**Kick-off: card robot figure kit**

Our construction range needs a cheap first model for children of five and up, which toy shops and schools can use to show what a pivot is. It is a flat card robot figure with four posable limbs, on a stand of construction-kit parts. The child builds it by hand, swings a limb with one finger, and finds it still there after letting go.

**Targets**
- 20,000 sets a year, at €1.80 ex works with tooling spread over five years.
- At most 260 mm tall and 220 mm wide in any pose, and 50 g.
- Footprint within 60 mm wide and 120 mm deep, to suit the shops' display plinths.
- For the artwork, a face at least 45 mm wide and a chest at least 65 mm wide.
- Measured outward from hanging, arms swing from 40° to 150° and legs from 0° to 80°, with the neighbouring limb moved aside.
- Limbs hold any angle. Turning one must not topple the figure, nor must a 10° slope.
- A finger may load any limb with 5 N. A palm may press stand parts together with 50 N, and no step may need more.
- 2,000 swings per limb, indoors and dry. EN 71-1 applies.

**Must fit the range**
- 10 mm grid, with bars 10 mm square.
- Through holes are 7.6 mm at mid-depth and widen at 1° towards both faces. Their mouths are 8.4 mm wide and 1 mm deep.
- Stands couple front to rear by two 5 mm long pegs, 40 mm apart and 5 mm above the table.
- Stand parts must be reusable in other builds, joined from front, side and end.
- The range's prying lever needs a gap 1 mm high and 0.8 mm deep.

We have a wood room, printing and carton finishing, moulding presses and a toolroom. Wire forms, pressings, fasteners, foam and textiles come from local suppliers.

**Design reasoning**

**Staying put without toppling the stand**

Two demands pull against each other. A limb must hold its own weight at any angle, yet turn so easily that one finger doesn't knock over a toy of some 40 g. I start with that window, because everything else hangs on it.

A leg in 1 mm card weighs about 1.16 g, with its centre 33 mm from the hip. Held level it asks 1.16 g × 9.81 × 33 mm = 0.38 mN·m, and an arm asks less. A leg 10 mm longer would ask 0.5. For the upper end, I take a sideways push on a raised arm. The couplings, 40 mm apart, make the base five grid cells wide. Feet spread it to the 60 mm that the plinth allows, so the tipping edge is 30 mm from the middle, or 27 mm with the limbs swung to that side. At 41 g, a push on the hand, 204 mm above the table, tips the figure at 0.40 N × 27 / 204 = 0.053 N. On a 69 mm arm that is about 3.7 mN·m. Where the arm leaves the torso, 15 mm from the shoulder and 150 mm up, it is only 0.40 N × 27 × 15 / 150 = 1.08 mN·m. The joint must therefore resist with more than 0.38 and less than 1.08 mN·m.

Turning the base so that its long side runs across would raise the upper limit by three quarters, but 100 mm is too wide for the plinth. Ballast doesn't help much either: the 50 g limit leaves about 9 g.

A jumping jack's cord would move all four limbs at once, but they would drop back together. The memo wants each limb to stay where it is put, so each pivot gets its own friction brake. There is no motor, cable or hose.

**Pivots on a 20 mm ladder**

The four pivots need something solid behind them. One central post would need two crossbars to reach them, and would turn on its round peg. Two equal posts 40 mm apart put a kit hole behind every pivot, come from one mould, and are kept from turning by the body card that ties them together.

Front and side holes would cut into each other in one cell, so they alternate up the post. Front holes then come every 20 mm. The hips go at 95 mm above the table. A boot sweeps 67 mm from its hip and clears the 10 mm base by 18 mm; the next hole down, at 75 mm, would drive it into the base. The shoulders sit 40 mm higher, at 135 mm. With limbs 20 mm wide in one layer, an arm meets the round root of the leg at sin⁻¹(20/40) = 30°, inside the 40° asked. With only 20 mm between the pivots, the roots would already touch.

The post is 15 cells, or 150 mm: 13 reach past the shoulder hole, one takes the last side hole and one an end socket. The lowest front hole leaves at most 1.2 mm of plastic above the foot. That is no room to anchor a loose connector, so the peg is moulded on.

The base is a frame of 5 × 10 cells round an open window, 50 × 100 × 10 mm. Ten rows have no middle one. The posts stand in the fifth from the front, 45 mm behind the front face. Hollow feet at the four corners spread the base to 60 mm. Between them, each long side has two sockets, 40 mm apart, and room for the front of another frame.

**A button that can't squeeze the card**

The obvious brake is a button that clamps the card. But 0.4 N of leftover squeeze, on two faces at about 5 mm radius with a friction of 0.25, already gives 1 mN·m, and a thumb pushes with more than 20 N. So the pin must stop on something other than card. Its 8.2 mm journal seats in the mouth of the post's hole. That leaves 2.2 mm under the button for two 1 mm cards, with 0.2 mm of play.

The braking is done inside the limb's eye. Two tongues in the pin's wall are drawn 0.25 mm proud of the 8.5 mm eye, and each presses a smooth pad outward with an estimated 0.35 N. The brake is 2 × 0.35 N × 0.25 × 4.25 mm = 0.74 mN·m. If friction runs from 0.15 to 0.35, it stays between 0.45 and 1.04. Tongues as thick as the wall allows, 0.83 mm, and 0.3 mm proud would press with 0.8 N and brake with up to 2.4 mN·m, which tips the figure. At the tongue's root, 0.35 N × 5.7 mm on 2 × 0.58 mm of section gives about 18 MPa. Acetal springs well at that level and slides well on card.

**Holes that moulding won't hit exactly**

At 40,000 posts a year, wooden bars would need some 600,000 drilled holes with mouths, which the cost aim rules out. Posts and frame are moulded in ABS. Steel meeting at mid-depth gives the bores their 1° taper both ways. Pockets between the rings and tubes keep walls near 1 mm and save weight.

Bores and pegs each scatter by ±0.045 mm. A peg that bore all round would be loose or immovable within that, so it grips on four ribs, 7.7 mm across, and its wall gives between them. Interference runs from 0.01 to 0.19 mm. I estimate 27 N to press a post home, and 3 to 68 N over the scatter.

The frame's mould parts at mid-height, with a slide on each of its four sides: one for the hollows of the front pegs and three for the sockets. The post needs four slides: two for the side holes and peg, and one at each end. The pin needs two, for the shank and its slits. One pin serves all four joints, which pays for that tool.

The five cards are printed on one side, varnished and cut on steel-rule dies, each outline with its holes in one stroke. One-sided print means a left and a right leg. The torso is 75 mm wide and the head 52 mm. One arm ends in a mitten, the other in an open claw. Nothing is bought in but board, ink, varnish and resin.

**Building it face down**

The child presses the posts into the frame, one by one, then pushes four pins through the body card, lays it face down and hangs the limbs on the pins. With the frame over the table's edge, the posts are pressed onto one pin after another. The table takes the force. On a standing post, 22 N at the shoulder has a 125 mm lever, or about 100 MPa in the hollow peg, which ABS won't stand. Notches under each button take the lever, so one limb can be changed alone, with a hand behind the post as the pin goes back in.

**Against the memo**

- **Size:** met. It is 230 mm tall (limit 260) and at most 180 mm wide (limit 220), with both arms out. The footprint is 60 × 105 mm over the feet and pegs (limit 60 × 120).
- **Mass:** met by estimate, at 41 g of the 50 g allowed, with the feet.
- **Artwork:** met, with a 52 mm face and a 75 mm chest, for 45 and 65 mm asked.
- **Swing:** met. With the others in a waving pose, arms go from 30° to 236° and legs from −31° to 104°, beyond the 40° to 150° and 0° to 80° wanted. A low arm blocks the leg below it.
- **Holding and one-finger turning:** inside the window on paper at the drawn sizes, even for a push where a raised arm leaves the torso. The brake's 0.45 to 1.04 mN·m lies between the 0.38 that a leg asks and the 1.08 that tips the figure. Without the feet, it would tip at about 0.9. Both limits are close: an eye cut 0.1 mm off size moves the brake by a fifth, which at the ends of the friction range takes it out of the window. So the tongues must become softer and be bent further, which makes the eye's size matter less, and the varnish's friction must be held in a narrower range. The brake is then to be tested, with such eyes and also for tongues that relax with time.
- **10° slope:** met. With the limbs at their worst, tan⁻¹(27/75) is 20°.
- **5 N on a limb:** the card meets it in its own plane, at about 6 MPa beside the eye, where card tears at 15 MPa or more. With the base held down, though, 5 N along a level arm can pull on one post's peg with up to 5 × 125 / 40 = 16 N, which a peg at the loose end of the scatter won't hold. Missed when a hand is bent forward: the card creases at roughly 1.3 N, and the pin starts to move at about 2.6 N. Card 2 mm thick would take 1.3 × 2² = 5.2 N but double a leg's weight, so I ask the buyer whether 5 N in the card's plane will do for flat limbs that are cheap to replace. Until the answer is in, this miss stays open; a no means thicker limbs, a stronger brake and a pin with twice the hold.
- **50 N palm:** met in plain compression, since the post's weakest section of about 18 mm² sees 3 MPa of the 40 or so that ABS takes. Buckling of a free-standing post has yet to be worked out. The limit on pushing force is missed: at the tight end, one post may need 68 N. As drawn, a post takes 27 N and a pin 22 N, because the posts go into the frame one by one and then onto one pin after another. Tied by the body card, both posts together would take 54 N, and a post pressed onto both its pins at once 44 N, or more than 50 N at the tight end. Coupling two stands misses the limit even as drawn, as both pegs go in together: 2 × 27 = 54 N. Peg and pin still need springier walls and closer tolerances, to be worked out so that a pin goes in with at most 50 N and a peg with 25 N, yet the peg holds 16 N and no pin is loose. The model below doesn't have these yet, and they hold up its release.
- **Fit to the range:** the sizes of the grid, holes and couplings are met as drawn, and so is the lever gap under each button, 1 mm high and 0.8 mm deep. A post's foot has no such gap, but a post is long enough to grip and pull out by hand. Reuse is met by the posts and the base, which can both be joined from front, side and end. For that, the base has sockets in its long sides, clear of the feet, in place of four upright holes; they cost two more slides. The pin's interference is 0.08 mm, so at the far end of both tolerances it has 0.01 mm of clearance and would be loose. Existing parts must be gauged before steel is cut.
- **2,000 swings and EN 71-1:** to be tested. The pins are small parts, so the box carries the warning that the kit isn't for children under three.
- **€1.80:** not costed. Still to be priced are the tools, spread over 100,000 sets, the materials and the machine time. One post, one pin for four joints, die-cut card and no metal or glue all serve it.

design.py (build123d, millimetres) builds the pieces and their assembly, and ends with product, the parts list, where each made piece names the folder of its shop programs. Its other words: bodies: what moves as one, the first standing still; joins: how the copies of a body hold; joints: a tree, each at 0 in the pose drawn; holds_by: the pair that keeps a setting, or hand, or load; flexible: thin and springy; stops: copies that meet at the end of a range; order: each copy with the way it comes from, and how far; show: about six seconds of the product at work; yearly: how many are made in a year; spec: the ratings, loads, sizes and flows of such a product; tolerances: datums, sizes and fits that matter, by piece.

FILE: design.py
"""Card robot figure with four posable limbs, on a stand of construction-kit parts."""
from math import radians, sqrt, tan

from build123d import *


# Mouldings
WALL = 0.9
DRAFT = 1
FLARE = 2 * tan(radians(DRAFT))  # what a drafted diameter gains in each mm
POCKET_R = 0.3
CORING = 4.4  # depth of the small pockets from each face of a bar, which leaves a web between them

PITCH = 10  # also the section of every bar
BORE_D = 7.6  # at the middle of the bar; bore and peg have the same draft
MOUTH_D, MOUTH_DEPTH = 8.4, 1
LEAD_IN = 0.3
GRIP, PEG_PLAY = 0.1, 0.1  # at the bore's waist: the interference of a peg's ribs, and the play of its body and lip
PEG_LENGTH, PEG_LIP, PEG_HOLLOW_D = PITCH / 2, 1.2, 5.7
PEG_D = BORE_D + GRIP  # over its ribs
PEG_SIDES, PEG_FLATS = 8, 7.4
RIB_SQUARE = 6  # the four ribs are the corners of this square, so their flanks draw from the mould
RIB_XY = PEG_D / 2 / sqrt(2)  # the middle of a rib's crest; a peg is gauged over its ribs
FIT_GRADE = 11  # ISO 286 grade of the bores, pegs and shanks that grip, each centred on its size

# Base frame
FRAME_COLUMNS, FRAME_ROWS = 5, 10
FRAME_WIDTH, FRAME_LENGTH = FRAME_COLUMNS * PITCH, FRAME_ROWS * PITCH
RAIL_X, END_RAIL_Y = (FRAME_WIDTH - PITCH) / 2, (FRAME_LENGTH - PITCH) / 2
FRAME_RING_D = 10.1
FRAME_CORNER_R, FRAME_EDGE_R = 0.5, 0.3
FRAME_SOCKET_DEPTH = 7.5
SOCKET_POCKET_DEPTH = 1  # the pockets beside the sockets stay shallow
ROD_ROW = 5  # the rods stand in this hole of the long rails, counted from the pegs
FRAME_Y = END_RAIL_Y - (ROD_ROW - 1) * PITCH
SIDE_SOCKETS = [-FRAME_Y - 2 * PITCH, -FRAME_Y + 2 * PITCH]  # along each long side, for another frame's pegs
FOOT_SPAN = 60  # over the hollow feet at the four corners
FOOT_GAP = FOOT_SPAN + 2  # between the feet of a long side, so that another frame's front fits in

# Upright rod: front and side holes in turn, and a socket in the last cell
ROD_CELLS = 15
ROD_LENGTH = ROD_CELLS * PITCH
FRONT_HOLES = [(cell + 0.5) * PITCH for cell in range(0, ROD_CELLS - 1, 2)]
SIDE_HOLES = [z + PITCH for z in FRONT_HOLES]
FRONT_TUBE_D, SIDE_TUBE_D, SOCKET_TUBE_D = 9.8, 9.6, 9.4
ROD_END_WALL = 1.2
ROD_POCKET_DEPTH = 2.7  # from front and back
SIDE_TUBE_SADDLE = 10.3  # width of the pocket's floor at each side tube
ROD_SOCKET_DEPTH = 10

# Cards
CARD = 1
EYE_D = 8.5  # every punched hole

# Button pin: a friction peg for the kit's through holes, which holds with about 18 N and passes the bore's waist with 22 N.
# Its journal seats in the hole's mouth, so a thumb on the button can't clamp the cards.
# Two tongues in its wall each press a smooth pad into the limb's eye, with about 0.35 N (the ring at their root gives too).
# That brakes the limb with about 0.74 mN m: its weight asks 0.38 at most, and a push low on a raised arm tips the stand at 1.08.
BUTTON_D, BUTTON_THICKNESS, BUTTON_EDGE_R = 12, 2, 0.5
PRY_FLATS, PRY_DEPTH = 10.4, 1  # two notches under the rim take the kit's lever
EYE_PLAY, STACK_PLAY = 0.3, 0.2  # of the cards on the journal, across and along it
JOURNAL_D = EYE_D - EYE_PLAY
STACK = 2 * CARD + STACK_PLAY  # from the button to the rod's face
PIN_DEPTH, PIN_GRIP = 7, 0.08  # in the rod, and its interference at the bore's waist
PIN_LENGTH, SHANK_D = STACK + PIN_DEPTH, BORE_D + PIN_GRIP
SHANK_HOLLOW_D = 5.9  # at the tip
HEAD_CORING = 0.6  # the hollow runs on into the head
GRIP_RING = 2  # the end of the shank stays a closed ring, and carries the tongues
RELIEF_D, RELIEF_WIDTH = 7.5, 4.5  # the ring below the tongues and the windows' edges stay clear of the bore
TONGUE_D = 7  # over the two tongues below their pads, which sets how thin and soft they are
TONGUE_WIDTH, SLIT = 2, 1
PAD_LAND, PAD_BACK = 0.3, 0.35  # its length in the eye, and the chamfer on which it leaves a card
PAD_LEAD, PAD_EDGE_R = 30, 0.5  # the angle of its lead-in, which clears the rod's mouth, and its rounded sides
PAD_PRELOAD = 0.25  # each tongue is drawn free, and sits bent by this in the limb's eye

# Pivots; from the rod forward lie the limb, the body card and the button
HIP_Z = PITCH + FRONT_HOLES[4]
SHOULDER_Z = PITCH + FRONT_HOLES[6]
PIVOTS = [(x, z) for z in (SHOULDER_Z, HIP_Z) for x in (-RAIL_X, RAIL_X)]
BUTTON_TURNS = (45, 0, 110, 30)  # where each button's notches point; a pin goes in at any angle
LIMB_Y = -PITCH / 2
BODY_Y = LIMB_Y - CARD - STACK_PLAY / 2
BUTTON_Y = LIMB_Y - STACK

# Body card, about the middle of its four holes
BODY_Z = (HIP_Z + SHOULDER_Z) / 2
TORSO_HALF, TORSO_BOTTOM, TORSO_TOP, TORSO_R = 37.5, -44.5, 35, 10
NECK_HALF, NECK_NOTCH, NECK_R = 17.5, 2.8, 1.5
HEAD_HALF, CHIN, CHIN_R, CROWN, CROWN_R = 26, 40.5, 3, 115, 15
EAR_BOTTOM, EAR_TOP, EAR_OUT = 54, 82, 6.5
BODY_SIDE = [  # corners: x, y, radius
    (TORSO_HALF, TORSO_BOTTOM, TORSO_R),
    (TORSO_HALF, TORSO_TOP, TORSO_R),
    (NECK_HALF, TORSO_TOP, NECK_R),
    (NECK_HALF, TORSO_TOP + NECK_NOTCH, NECK_R),
    (HEAD_HALF, CHIN, CHIN_R),
    (HEAD_HALF, EAR_BOTTOM, 5),
    (HEAD_HALF + EAR_OUT, EAR_BOTTOM + EAR_OUT, 9),
    (HEAD_HALF + EAR_OUT, EAR_TOP - EAR_OUT, 8),
    (HEAD_HALF, EAR_TOP, 12),
    (HEAD_HALF, CROWN, CROWN_R),
]
BODY_OUTLINE = BODY_SIDE + [(-x, y, radius) for x, y, radius in reversed(BODY_SIDE)]
BODY_HOLES = [(x, z - BODY_Z) for x, z in PIVOTS]

# Limbs hang along -y from their pivot; corners: x, y, radius
LIMB_HALF = 10
ROOT = [(LIMB_HALF, LIMB_HALF, LIMB_HALF), (-LIMB_HALF, LIMB_HALF, LIMB_HALF)]  # half round about the pivot
LEG_LENGTH, BOOT_LENGTH, BOOT_HEIGHT = 65.5, 30, 26
SOLE_R, TOE_R, INSTEP_R = 6, 5, 4
LEG_OUTLINE = [
    *ROOT,
    (-LIMB_HALF, -LEG_LENGTH, SOLE_R),
    (BOOT_LENGTH - LIMB_HALF, -LEG_LENGTH, SOLE_R),
    (BOOT_LENGTH - LIMB_HALF, BOOT_HEIGHT - LEG_LENGTH, TOE_R),
    (LIMB_HALF, BOOT_HEIGHT - LEG_LENGTH, INSTEP_R),
]
MITTEN_OUTLINE = [
    *ROOT,
    (-LIMB_HALF, -44.5, 2),  # wrist
    (-17, -49.5, 1),  # thumb
    (-17.5, -58, 2),
    (-7, -55, 1.7),  # crook of the thumb
    (-13, -63.5, 4),  # fingers
    (-13, -69.5, 4),
    (10.5, -68, 5.5),
    (11.5, -58, 20),  # heel of the hand
    (LIMB_HALF, -52, 20),
]
CLAW_OUTLINE = [
    *ROOT,
    (-LIMB_HALF, -39, 10),  # wrist
    (-13, -48, 15),
    (-12.5, -69, 2.8),  # long finger
    (-7, -69, 2.8),
    (-3, -50, 3.2),  # gape
    (2.5, -50, 3.2),
    (8.5, -65, 2.8),  # short finger
    (13.5, -65, 2.8),
    (13, -52, 20),
    (LIMB_HALF, -40, 20),
]

# Pose and swing, in degrees outward from hanging straight down; left and right are the viewer's
LEFT_ARM_POSE, RIGHT_ARM_POSE, LEG_POSE = 121.5, 97, 12.5
ARM_LOW = 30  # an arm meets the root of the leg below it
LEFT_ARM_HIGH, RIGHT_ARM_HIGH = 238.5, 236.2  # past the head, it meets the other arm
LEG_IN = -31.3  # the heel meets the back of the other boot
LEFT_LEG_OUT, RIGHT_LEG_OUT = 125.4, 103.6  # the toe meets the arm above it


def rounded_outline(corners):
    """A polygon with a radius of its own at each corner."""
    with BuildSketch() as outline:
        Polygon(*[(x, y) for x, y, _ in corners], align=None)
        for x, y, radius in corners:
            fillet(outline.vertices().sort_by_distance((x, y, 0))[0], radius)
    return outline.sketch


def pocket(outline, depth):
    """What a moulded pocket removes, from z = 0 up, with its draft."""
    with BuildPart() as room:
        extrude(outline, depth, dir=(0, 0, 1))
        draft(room.faces().filter_by(Axis.Z, reverse=True), Plane.XY, DRAFT)
    return room.part


def bore_r(down):
    """Radius of a standard bore, so far below the face of its bar."""
    return (BORE_D + FLARE * (PITCH / 2 - down)) / 2


def mouth_r(down):
    """Radius of a standard mouth, so far below the face of its bar."""
    return (MOUTH_D - FLARE * down) / 2


def seat_depth(radius):
    """How far below the face of its bar a mouth's lead-in has this radius."""
    inner, outer = bore_r(MOUTH_DEPTH), mouth_r(MOUTH_DEPTH - LEAD_IN)
    return MOUTH_DEPTH - LEAD_IN * (radius - inner) / (outer - inner)


def kit_socket(depth):
    """What a standard socket removes, from z = 0 down: a wider mouth, a lead-in and the bore."""
    bore = [(bore_r(down), -down) for down in (depth, MOUTH_DEPTH)]
    mouth = [(mouth_r(down), -down) for down in (MOUTH_DEPTH - LEAD_IN, 0)]
    with BuildPart() as socket:
        with BuildSketch(Plane.XZ):
            Polygon((0, 0), (0, -depth), *bore, *mouth, align=None)
        revolve(axis=Axis.Z)
    return socket.part


def kit_hole():
    """What a standard hole removes from a bar, about its middle: two sockets that meet."""
    with BuildPart() as hole:
        with Locations((0, 0, PITCH / 2)):
            add(kit_socket(PITCH / 2))
        mirror(about=Plane.XY)
    return hole.part


def hollow_r(up):
    """Radius of a peg's hollow, so far from its root."""
    return (PEG_HOLLOW_D + FLARE * (up - PEG_LENGTH)) / 2


def peg_tube(root_r, tip_r):
    """A tube round a peg's hollow, up from z = 0, with a lead-in at its tip."""
    with BuildPart() as tube:
        with BuildSketch(Plane.XZ):
            Polygon((hollow_r(0), 0), (root_r, 0), (tip_r, PEG_LENGTH - LEAD_IN),
                    (tip_r - LEAD_IN, PEG_LENGTH), (hollow_r(PEG_LENGTH), PEG_LENGTH), align=None)
        revolve(axis=Axis.Z)
    return tube.part


def kit_peg():
    """The standard hollow peg, up from z = 0, with flats and a round lip; it grips a bore by four ribs, between which its wall gives."""
    with BuildPart() as ribs:
        add(peg_tube(PEG_D / 2, PEG_D / 2))
        Box(RIB_SQUARE, RIB_SQUARE, PEG_LENGTH, align=(Align.CENTER, Align.CENTER, Align.MIN), mode=Mode.INTERSECT)
    with BuildPart() as peg:
        add(peg_tube(bore_r(0) - PEG_PLAY / 2, bore_r(PEG_LENGTH) - PEG_PLAY / 2))
        with BuildSketch():
            with PolarLocations(PEG_FLATS / 2, PEG_SIDES):
                Rectangle(WALL, PEG_D, align=(Align.MIN, Align.CENTER))
        extrude(amount=PEG_LENGTH - PEG_LIP, mode=Mode.SUBTRACT)
        add(ribs.part)
    return peg.part


def frame_cells():
    """Centres of the cells round the frame."""
    grid = [(column * PITCH - RAIL_X, row * PITCH - END_RAIL_Y) for column in range(FRAME_COLUMNS) for row in range(FRAME_ROWS)]
    return [(x, y) for x, y in grid if abs(x) == RAIL_X or abs(y) == END_RAIL_Y]


def frame_corners(end):
    """Planes that look out of the two corners of the frame's front (-1) or rear (1) face."""
    return [Plane((x, end * FRAME_LENGTH / 2, 0), x_dir=(1, 0, 0), z_dir=(0, end, 0)) for x in (-RAIL_X, RAIL_X)]


def frame_pockets():
    """The three-cornered pockets between rings and walls, and one in each foot, each with its depth."""
    with BuildSketch() as pockets:
        Rectangle(FRAME_WIDTH - 2 * WALL, FRAME_LENGTH - 2 * WALL)
        Rectangle(FRAME_WIDTH - 2 * (PITCH - WALL), FRAME_LENGTH - 2 * (PITCH - WALL), mode=Mode.SUBTRACT)
        with Locations(*frame_cells()):
            Circle(FRAME_RING_D / 2, mode=Mode.SUBTRACT)
        with GridLocations(FRAME_WIDTH, FRAME_LENGTH, 2, 2):  # the outer corners stay solid
            Rectangle(PITCH, PITCH, mode=Mode.SUBTRACT)
        for low, high in ((-FRAME_LENGTH / 2, -FRAME_Y - FOOT_GAP / 2), (-FRAME_Y + FOOT_GAP / 2, FRAME_LENGTH / 2)):  # the front and rear feet
            with Locations(*[(side * (FRAME_WIDTH + FOOT_SPAN - 2 * WALL) / 4, (low + high) / 2) for side in (-1, 1)]):
                Rectangle((FOOT_SPAN - FRAME_WIDTH) / 2 - WALL, high - low - 2 * WALL)
        fillet(pockets.vertices(), POCKET_R)
    by_sockets = [face for face in pockets.faces()
                  if (face.center().Y > END_RAIL_Y and abs(face.center().X) > PITCH)
                  or (RAIL_X < abs(face.center().X) < FRAME_WIDTH / 2 and any(abs(face.center().Y - y) < PITCH for y in SIDE_SOCKETS))]
    return [(face, SOCKET_POCKET_DEPTH if face in by_sockets else CORING) for face in pockets.faces()]


def make_base_frame():
    """Top and underside are alike; z = 0 is the middle, where the mould parts."""
    with BuildPart() as frame:
        # The long sides step back between the feet
        with BuildSketch() as outline:
            Rectangle(FOOT_SPAN, FRAME_LENGTH)
            with Locations((-FOOT_SPAN / 2, -FRAME_Y), (FOOT_SPAN / 2, -FRAME_Y)):
                Rectangle(FOOT_SPAN - FRAME_WIDTH, FOOT_GAP, mode=Mode.SUBTRACT)
            fillet(outline.vertices().filter_by(lambda corner: abs(corner.X) > FRAME_WIDTH / 2 + FRAME_CORNER_R), FRAME_CORNER_R)
            Rectangle(FRAME_WIDTH - 2 * PITCH, FRAME_LENGTH - 2 * PITCH, mode=Mode.SUBTRACT)
        extrude(amount=PITCH / 2)
        draft(frame.faces().filter_by(Axis.Z, reverse=True), Plane.XY, DRAFT)
        fillet(frame.edges().group_by(Axis.Z)[-1], FRAME_EDGE_R)
        mirror(about=Plane.XY)
        # A hole in every cell but those with a socket
        with Locations(*[(x, y) for x, y in frame_cells() if abs(x) != RAIL_X or y not in (*SIDE_SOCKETS, END_RAIL_Y)]):
            add(kit_hole(), mode=Mode.SUBTRACT)
        # Pockets from the underside, and the same from the top
        pockets = [Plane.XY.offset(-PITCH / 2) * pocket(outline, depth) for outline, depth in frame_pockets()]
        add(pockets, mode=Mode.SUBTRACT)
        mirror(pockets, Plane.XY, mode=Mode.SUBTRACT)
        # Pegs at the front corners, rooted in the drafted face
        with BuildSketch(*frame_corners(-1)):
            Circle(PEG_D / 2)
        extrude(amount=-WALL / 2)
        with Locations(*frame_corners(-1)):
            add(kit_peg())
        # Sockets for another frame's pegs in the rear corners and the long sides
        sides = [Plane((side * FRAME_WIDTH / 2, y, 0), x_dir=(0, 1, 0), z_dir=(side, 0, 0)) for side in (-1, 1) for y in SIDE_SOCKETS]
        with Locations(*frame_corners(1), *sides):
            add(kit_socket(FRAME_SOCKET_DEPTH), mode=Mode.SUBTRACT)
    return frame.part


def rod_pockets(past_side_tubes=False):
    """Outlines of the pockets between the rod's side walls and front tubes, or of their corners that pass the side tubes."""
    top = SIDE_HOLES[-1] if past_side_tubes else ROD_LENGTH - ROD_END_WALL
    with BuildSketch() as pockets:
        with Locations((0, FRONT_HOLES[0])):
            Rectangle(PITCH - 2 * WALL, top - FRONT_HOLES[0], align=(Align.CENTER, Align.MIN))
        with Locations(*[(0, z) for z in FRONT_HOLES]):
            Circle(FRONT_TUBE_D / 2, mode=Mode.SUBTRACT)
        if past_side_tubes:
            with Locations(*[(0, z) for z in SIDE_HOLES]):
                Rectangle(PITCH, SIDE_TUBE_SADDLE, mode=Mode.SUBTRACT)
        fillet(pockets.vertices(), POCKET_R)
    return pockets.faces()


def make_upright_rod():
    """Stands on z = 0, with its peg below."""
    with BuildPart() as rod:
        with BuildSketch():
            Rectangle(PITCH, PITCH)
        extrude(amount=ROD_LENGTH)
        # Cored from the back, and the same from the front
        for outlines, depth in ((rod_pockets(), ROD_POCKET_DEPTH), (rod_pockets(past_side_tubes=True), CORING)):
            pockets = [Plane.XZ.offset(-PITCH / 2) * pocket(outline, depth) for outline in outlines]
            add(pockets, mode=Mode.SUBTRACT)
            mirror(pockets, Plane.XZ, mode=Mode.SUBTRACT)
        # Tubes round the side holes and round the end socket
        with BuildSketch(Plane.YZ):
            with Locations(*[(0, z) for z in SIDE_HOLES]):
                Circle(SIDE_TUBE_D / 2)
        extrude(amount=PITCH / 2, both=True)
        with BuildSketch(Plane.XY.offset(SIDE_HOLES[-1])):
            Circle(SOCKET_TUBE_D / 2)
        extrude(amount=ROD_LENGTH - SIDE_HOLES[-1])
        # Holes and socket
        with Locations(*[Plane.XZ * Pos(0, z) for z in FRONT_HOLES], *[Plane.YZ * Pos(0, z) for z in SIDE_HOLES]):
            add(kit_hole(), mode=Mode.SUBTRACT)
        with Locations((0, 0, ROD_LENGTH)):
            add(kit_socket(ROD_SOCKET_DEPTH), mode=Mode.SUBTRACT)
        # The peg that stands in the frame
        add(kit_peg(), rotation=(180, 0, 0))
    return rod.part


def pin_tongues():
    """Two tongues at +x and -x, which rise from the grip ring to a pad in the limb's eye."""
    root, end, pad_r = GRIP_RING - PIN_LENGTH, -SLIT, EYE_D / 2 + PAD_PRELOAD
    pad_top, pad_bottom = end - PAD_BACK, end - PAD_BACK - PAD_LAND
    neck = pad_bottom - (pad_r - TONGUE_D / 2) / tan(radians(PAD_LEAD))
    with BuildPart() as tongues:
        with BuildSketch(Plane.XZ):
            Polygon((0, end), (0, root), (TONGUE_D / 2, root), (TONGUE_D / 2, neck),
                    (pad_r, pad_bottom), (pad_r, pad_top), (pad_r - PAD_BACK, end), align=None)
        revolve(axis=Axis.Z)
        # Seen from its end, each pad has the journal's curve and rounded sides
        with BuildSketch() as section:
            SlotOverall(2 * pad_r, JOURNAL_D)
            Rectangle(BUTTON_D, TONGUE_WIDTH, mode=Mode.INTERSECT)
            fillet(section.vertices().filter_by(lambda corner: abs(corner.Y) > PAD_EDGE_R), PAD_EDGE_R)
        extrude(amount=-PIN_LENGTH, mode=Mode.INTERSECT)
    return tongues.part


def make_button_pin():
    """The head's underside is z = 0; the shank points to -z, with its tongues at +x and -x."""
    seat = [(d / 2, -STACK - seat_depth(d / 2)) for d in (SHANK_D, JOURNAL_D)]
    with BuildPart() as pin:
        # Shank with its lead-in, seat and journal
        with BuildSketch(Plane.XZ):
            Polygon((0, 0), (0, -PIN_LENGTH), (SHANK_D / 2 - LEAD_IN, -PIN_LENGTH), (SHANK_D / 2, LEAD_IN - PIN_LENGTH),
                    *seat, (JOURNAL_D / 2, 0), align=None)
        revolve(axis=Axis.Z)
        # A window in each side, and the relief round it
        Box(BUTTON_D, TONGUE_WIDTH + 2 * SLIT, PIN_LENGTH - GRIP_RING, align=(Align.CENTER, Align.CENTER, Align.MAX), mode=Mode.SUBTRACT)
        with BuildSketch(Plane.XY.offset(-PIN_LENGTH)):
            Rectangle(BUTTON_D, RELIEF_WIDTH)
            Circle(RELIEF_D / 2, mode=Mode.SUBTRACT)
        extrude(amount=PEG_LENGTH, mode=Mode.SUBTRACT)
        # A tongue in each window; the slits beside it end round
        add(pin_tongues())
        with BuildSketch(Plane.YZ):
            with Locations((0, GRIP_RING - PIN_LENGTH)), GridLocations(TONGUE_WIDTH + SLIT, 0, 2, 1):
                Circle(SLIT / 2)
        extrude(amount=BUTTON_D, both=True, mode=Mode.SUBTRACT)
        # Head, with its prying notches
        with BuildSketch():
            Circle(BUTTON_D / 2)
        extrude(amount=BUTTON_THICKNESS)
        fillet(pin.edges().group_by(Axis.Z)[-1], BUTTON_EDGE_R)
        with BuildSketch():
            with PolarLocations(PRY_FLATS / 2, 2):
                Rectangle(BUTTON_D, BUTTON_D, align=(Align.MIN, Align.CENTER))
        extrude(amount=PRY_DEPTH, mode=Mode.SUBTRACT)
        # Hollow
        with BuildSketch(Plane.XY.offset(-PIN_LENGTH)):
            Circle(SHANK_HOLLOW_D / 2)
        extrude(amount=PIN_LENGTH + HEAD_CORING, taper=DRAFT, mode=Mode.SUBTRACT)
    return pin.part


def make_body_card():
    """Head and torso in one, printed side up."""
    with BuildPart() as card:
        extrude(rounded_outline(BODY_OUTLINE), CARD, dir=(0, 0, 1))
        with Locations(*BODY_HOLES):
            Hole(EYE_D / 2)
    return card.part


def limb(outline):
    """A card limb with its eye at the origin, printed side up."""
    with BuildPart() as card:
        extrude(rounded_outline(outline), CARD, dir=(0, 0, 1))
        Hole(EYE_D / 2)
    return card.part


def make_mitten_arm():
    return limb(MITTEN_OUTLINE)


def make_claw_arm():
    return limb(CLAW_OUTLINE)


def make_right_leg():
    return limb(LEG_OUTLINE)


def make_left_leg():
    with BuildPart() as leg:
        mirror(make_right_leg(), Plane.YZ)
    return leg.part


def facing_front(x, y, z, turn=0):
    """The place of a card or pin whose own +z points at the viewer."""
    return Location((x, y, z), (90, 0, turn))


if __name__ == "__main__":
    rod, pin = make_upright_rod(), make_button_pin()
    assembly = Compound(children=[
        Location((0, FRAME_Y, PITCH / 2)) * make_base_frame(),  # Base frame-1
        Location((-RAIL_X, 0, PITCH)) * rod,  # Upright rod-1
        Location((RAIL_X, 0, PITCH)) * rod,  # Upright rod-2
        facing_front(-RAIL_X, LIMB_Y, SHOULDER_Z, -LEFT_ARM_POSE) * make_mitten_arm(),  # Mitten arm-1
        facing_front(RAIL_X, LIMB_Y, SHOULDER_Z, RIGHT_ARM_POSE) * make_claw_arm(),  # Claw arm-1
        facing_front(-RAIL_X, LIMB_Y, HIP_Z, -LEG_POSE) * make_left_leg(),  # Left leg-1
        facing_front(RAIL_X, LIMB_Y, HIP_Z, LEG_POSE) * make_right_leg(),  # Right leg-1
        facing_front(0, BODY_Y, BODY_Z) * make_body_card(),  # Body card-1
        *[facing_front(x, BUTTON_Y, z, turn) * pin for (x, z), turn in zip(PIVOTS, BUTTON_TURNS)],  # Button pin
    ])

PINS = [f"Button pin-{n}" for n in (1, 2, 3, 4)]
# Joint, body, its card, its pin, side, height, pose, and what it meets at each end of its swing
JOINTS = [
    ("left shoulder", "left arm", "Mitten arm-1", PINS[0], -1, SHOULDER_Z, LEFT_ARM_POSE, (ARM_LOW, "Left leg-1"), (LEFT_ARM_HIGH, "Claw arm-1")),
    ("right shoulder", "right arm", "Claw arm-1", PINS[1], 1, SHOULDER_Z, RIGHT_ARM_POSE, (ARM_LOW, "Right leg-1"), (RIGHT_ARM_HIGH, "Mitten arm-1")),
    ("left hip", "left leg", "Left leg-1", PINS[2], -1, HIP_Z, LEG_POSE, (LEG_IN, "Right leg-1"), (LEFT_LEG_OUT, "Mitten arm-1")),
    ("right hip", "right leg", "Right leg-1", PINS[3], 1, HIP_Z, LEG_POSE, (LEG_IN, "Left leg-1"), (RIGHT_LEG_OUT, "Claw arm-1")),
]


def posed(left_arm, right_arm, left_leg, right_leg):
    """Joint values for these angles from hanging straight down."""
    return {"left shoulder": left_arm - LEFT_ARM_POSE, "right shoulder": right_arm - RIGHT_ARM_POSE,
            "left hip": left_leg - LEG_POSE, "right hip": right_leg - LEG_POSE}


product = {
    "name": "Card robot figure on a construction-kit stand",
    "yearly": 20000,
    "pieces": {
        "Base frame": {"folder": "base_frame", "material": "ABS", "finish": "#2f86cc plastic"},
        "Upright rod": {"folder": "upright_rod", "material": "ABS", "finish": "#f4f2ec plastic"},
        "Button pin": {"folder": "button_pin", "material": "acetal (POM)", "finish": "#f4f2ec plastic", "flexible": True},  # only its thin tongues and their ring spring, not its head
        "Body card": {"folder": "body_card", "material": "card", "finish": "#d3c8e6 paint"},
        "Mitten arm": {"folder": "mitten_arm", "material": "card", "finish": "#b4e0ec paint"},
        "Claw arm": {"folder": "claw_arm", "material": "card", "finish": "#b4e0ec paint"},
        "Left leg": {"folder": "left_leg", "material": "card", "finish": "#b4e0ec paint"},
        "Right leg": {"folder": "right_leg", "material": "card", "finish": "#b4e0ec paint"},
    },
    "bodies": {
        "stand": ["Base frame-1", "Upright rod-1", "Upright rod-2", "Body card-1", *PINS],
        **{body: [card] for _, body, card, *_ in JOINTS},
    },
    "joins": [
        ["Upright rod-1", "Base frame-1", "press"], ["Upright rod-2", "Base frame-1", "press"],
        [PINS[0], "Upright rod-1", "press"], [PINS[1], "Upright rod-2", "press"],
        [PINS[2], "Upright rod-1", "press"], [PINS[3], "Upright rod-2", "press"],
    ],
    "tolerances": {
        "Base frame": {"features": [{"at": [x, -FRAME_Y, PITCH / 4], "size": f"JS{FIT_GRADE}"} for x in (-RAIL_X, RAIL_X)]},
        "Upright rod": {"features": [{"at": [RIB_XY, RIB_XY, -PEG_LENGTH / 2], "size": f"js{FIT_GRADE}"},
                                     *[{"at": [0, -PITCH / 4, z - PITCH], "size": f"JS{FIT_GRADE}"} for z in (HIP_Z, SHOULDER_Z)]]},
        "Button pin": {"features": [{"at": [0, SHANK_D / 2, GRIP_RING - PIN_LENGTH], "size": f"js{FIT_GRADE}"}]},
    },
    # Nothing is powered: a hand sets each limb, and the pin's two sprung pads in its eye keep it there
    "joints": [
        {"name": name, "type": "hinge", "on": "stand", "moves": body, "at": [side * RAIL_X, LIMB_Y - CARD / 2, z], "axis": [0, -side, 0],
         "range": [low - pose, high - pose], "holds_by": [pivot, card]}
        for name, body, card, pivot, side, z, pose, (low, _), (high, _) in JOINTS],
    # A limb has no stop of its own: it meets a neighbour's edge, at an angle that changes with that one's pose
    "stops": [
        {"joint": name, "at": angle - pose, "between": [card, meets]}
        for name, _, card, _, _, _, pose, *ends in JOINTS for angle, meets in ends],
    # The rods go into the frame one by one; the figure is built face down on the table, which takes the force of pressing them onto its pins
    "order": [
        {"group": "kit", "steps": [
            {"put": ["Base frame-1"]},
            {"put": ["Upright rod-1"], "from": [0, 0, 1], "travel": 20},
            {"put": ["Upright rod-2"], "from": [0, 0, 1], "travel": 20},
        ]},
        {"put": ["Body card-1"]},
        {"put": PINS, "from": [0, -1, 0], "travel": 20},
        {"put": ["Left leg-1", "Right leg-1", "Mitten arm-1", "Claw arm-1"], "from": [0, 1, 0], "travel": 20},
        {"put": ["@kit"], "from": [0, 1, 0], "travel": 20},
    ],
    "show": [
        {"move": posed(40, 40, 0, 0), "seconds": 1},
        {"move": posed(150, 150, 60, 60), "seconds": 1},
        {"move": posed(40, 40, 0, 0), "seconds": 1},
        {"move": posed(150, 60, -10, 20), "seconds": 1},
        {"move": posed(75, 150, 45, -10), "seconds": 1},
        {"move": posed(LEFT_ARM_POSE, RIGHT_ARM_POSE, LEG_POSE, LEG_POSE), "seconds": 1},
    ],
    "spec": {
        "size": [172, 105, 230],
        "grams": 41,
        "loads": [*[{"joint": name, "newtons": 5} for name, *_ in JOINTS],
                  *[{"on": f"Upright rod-{n}", "newtons": 50, "way": [0, 0, -1], "at": [x, 0, PITCH + ROD_LENGTH]} for n, x in ((1, -RAIL_X), (2, RAIL_X))]],
    },
}
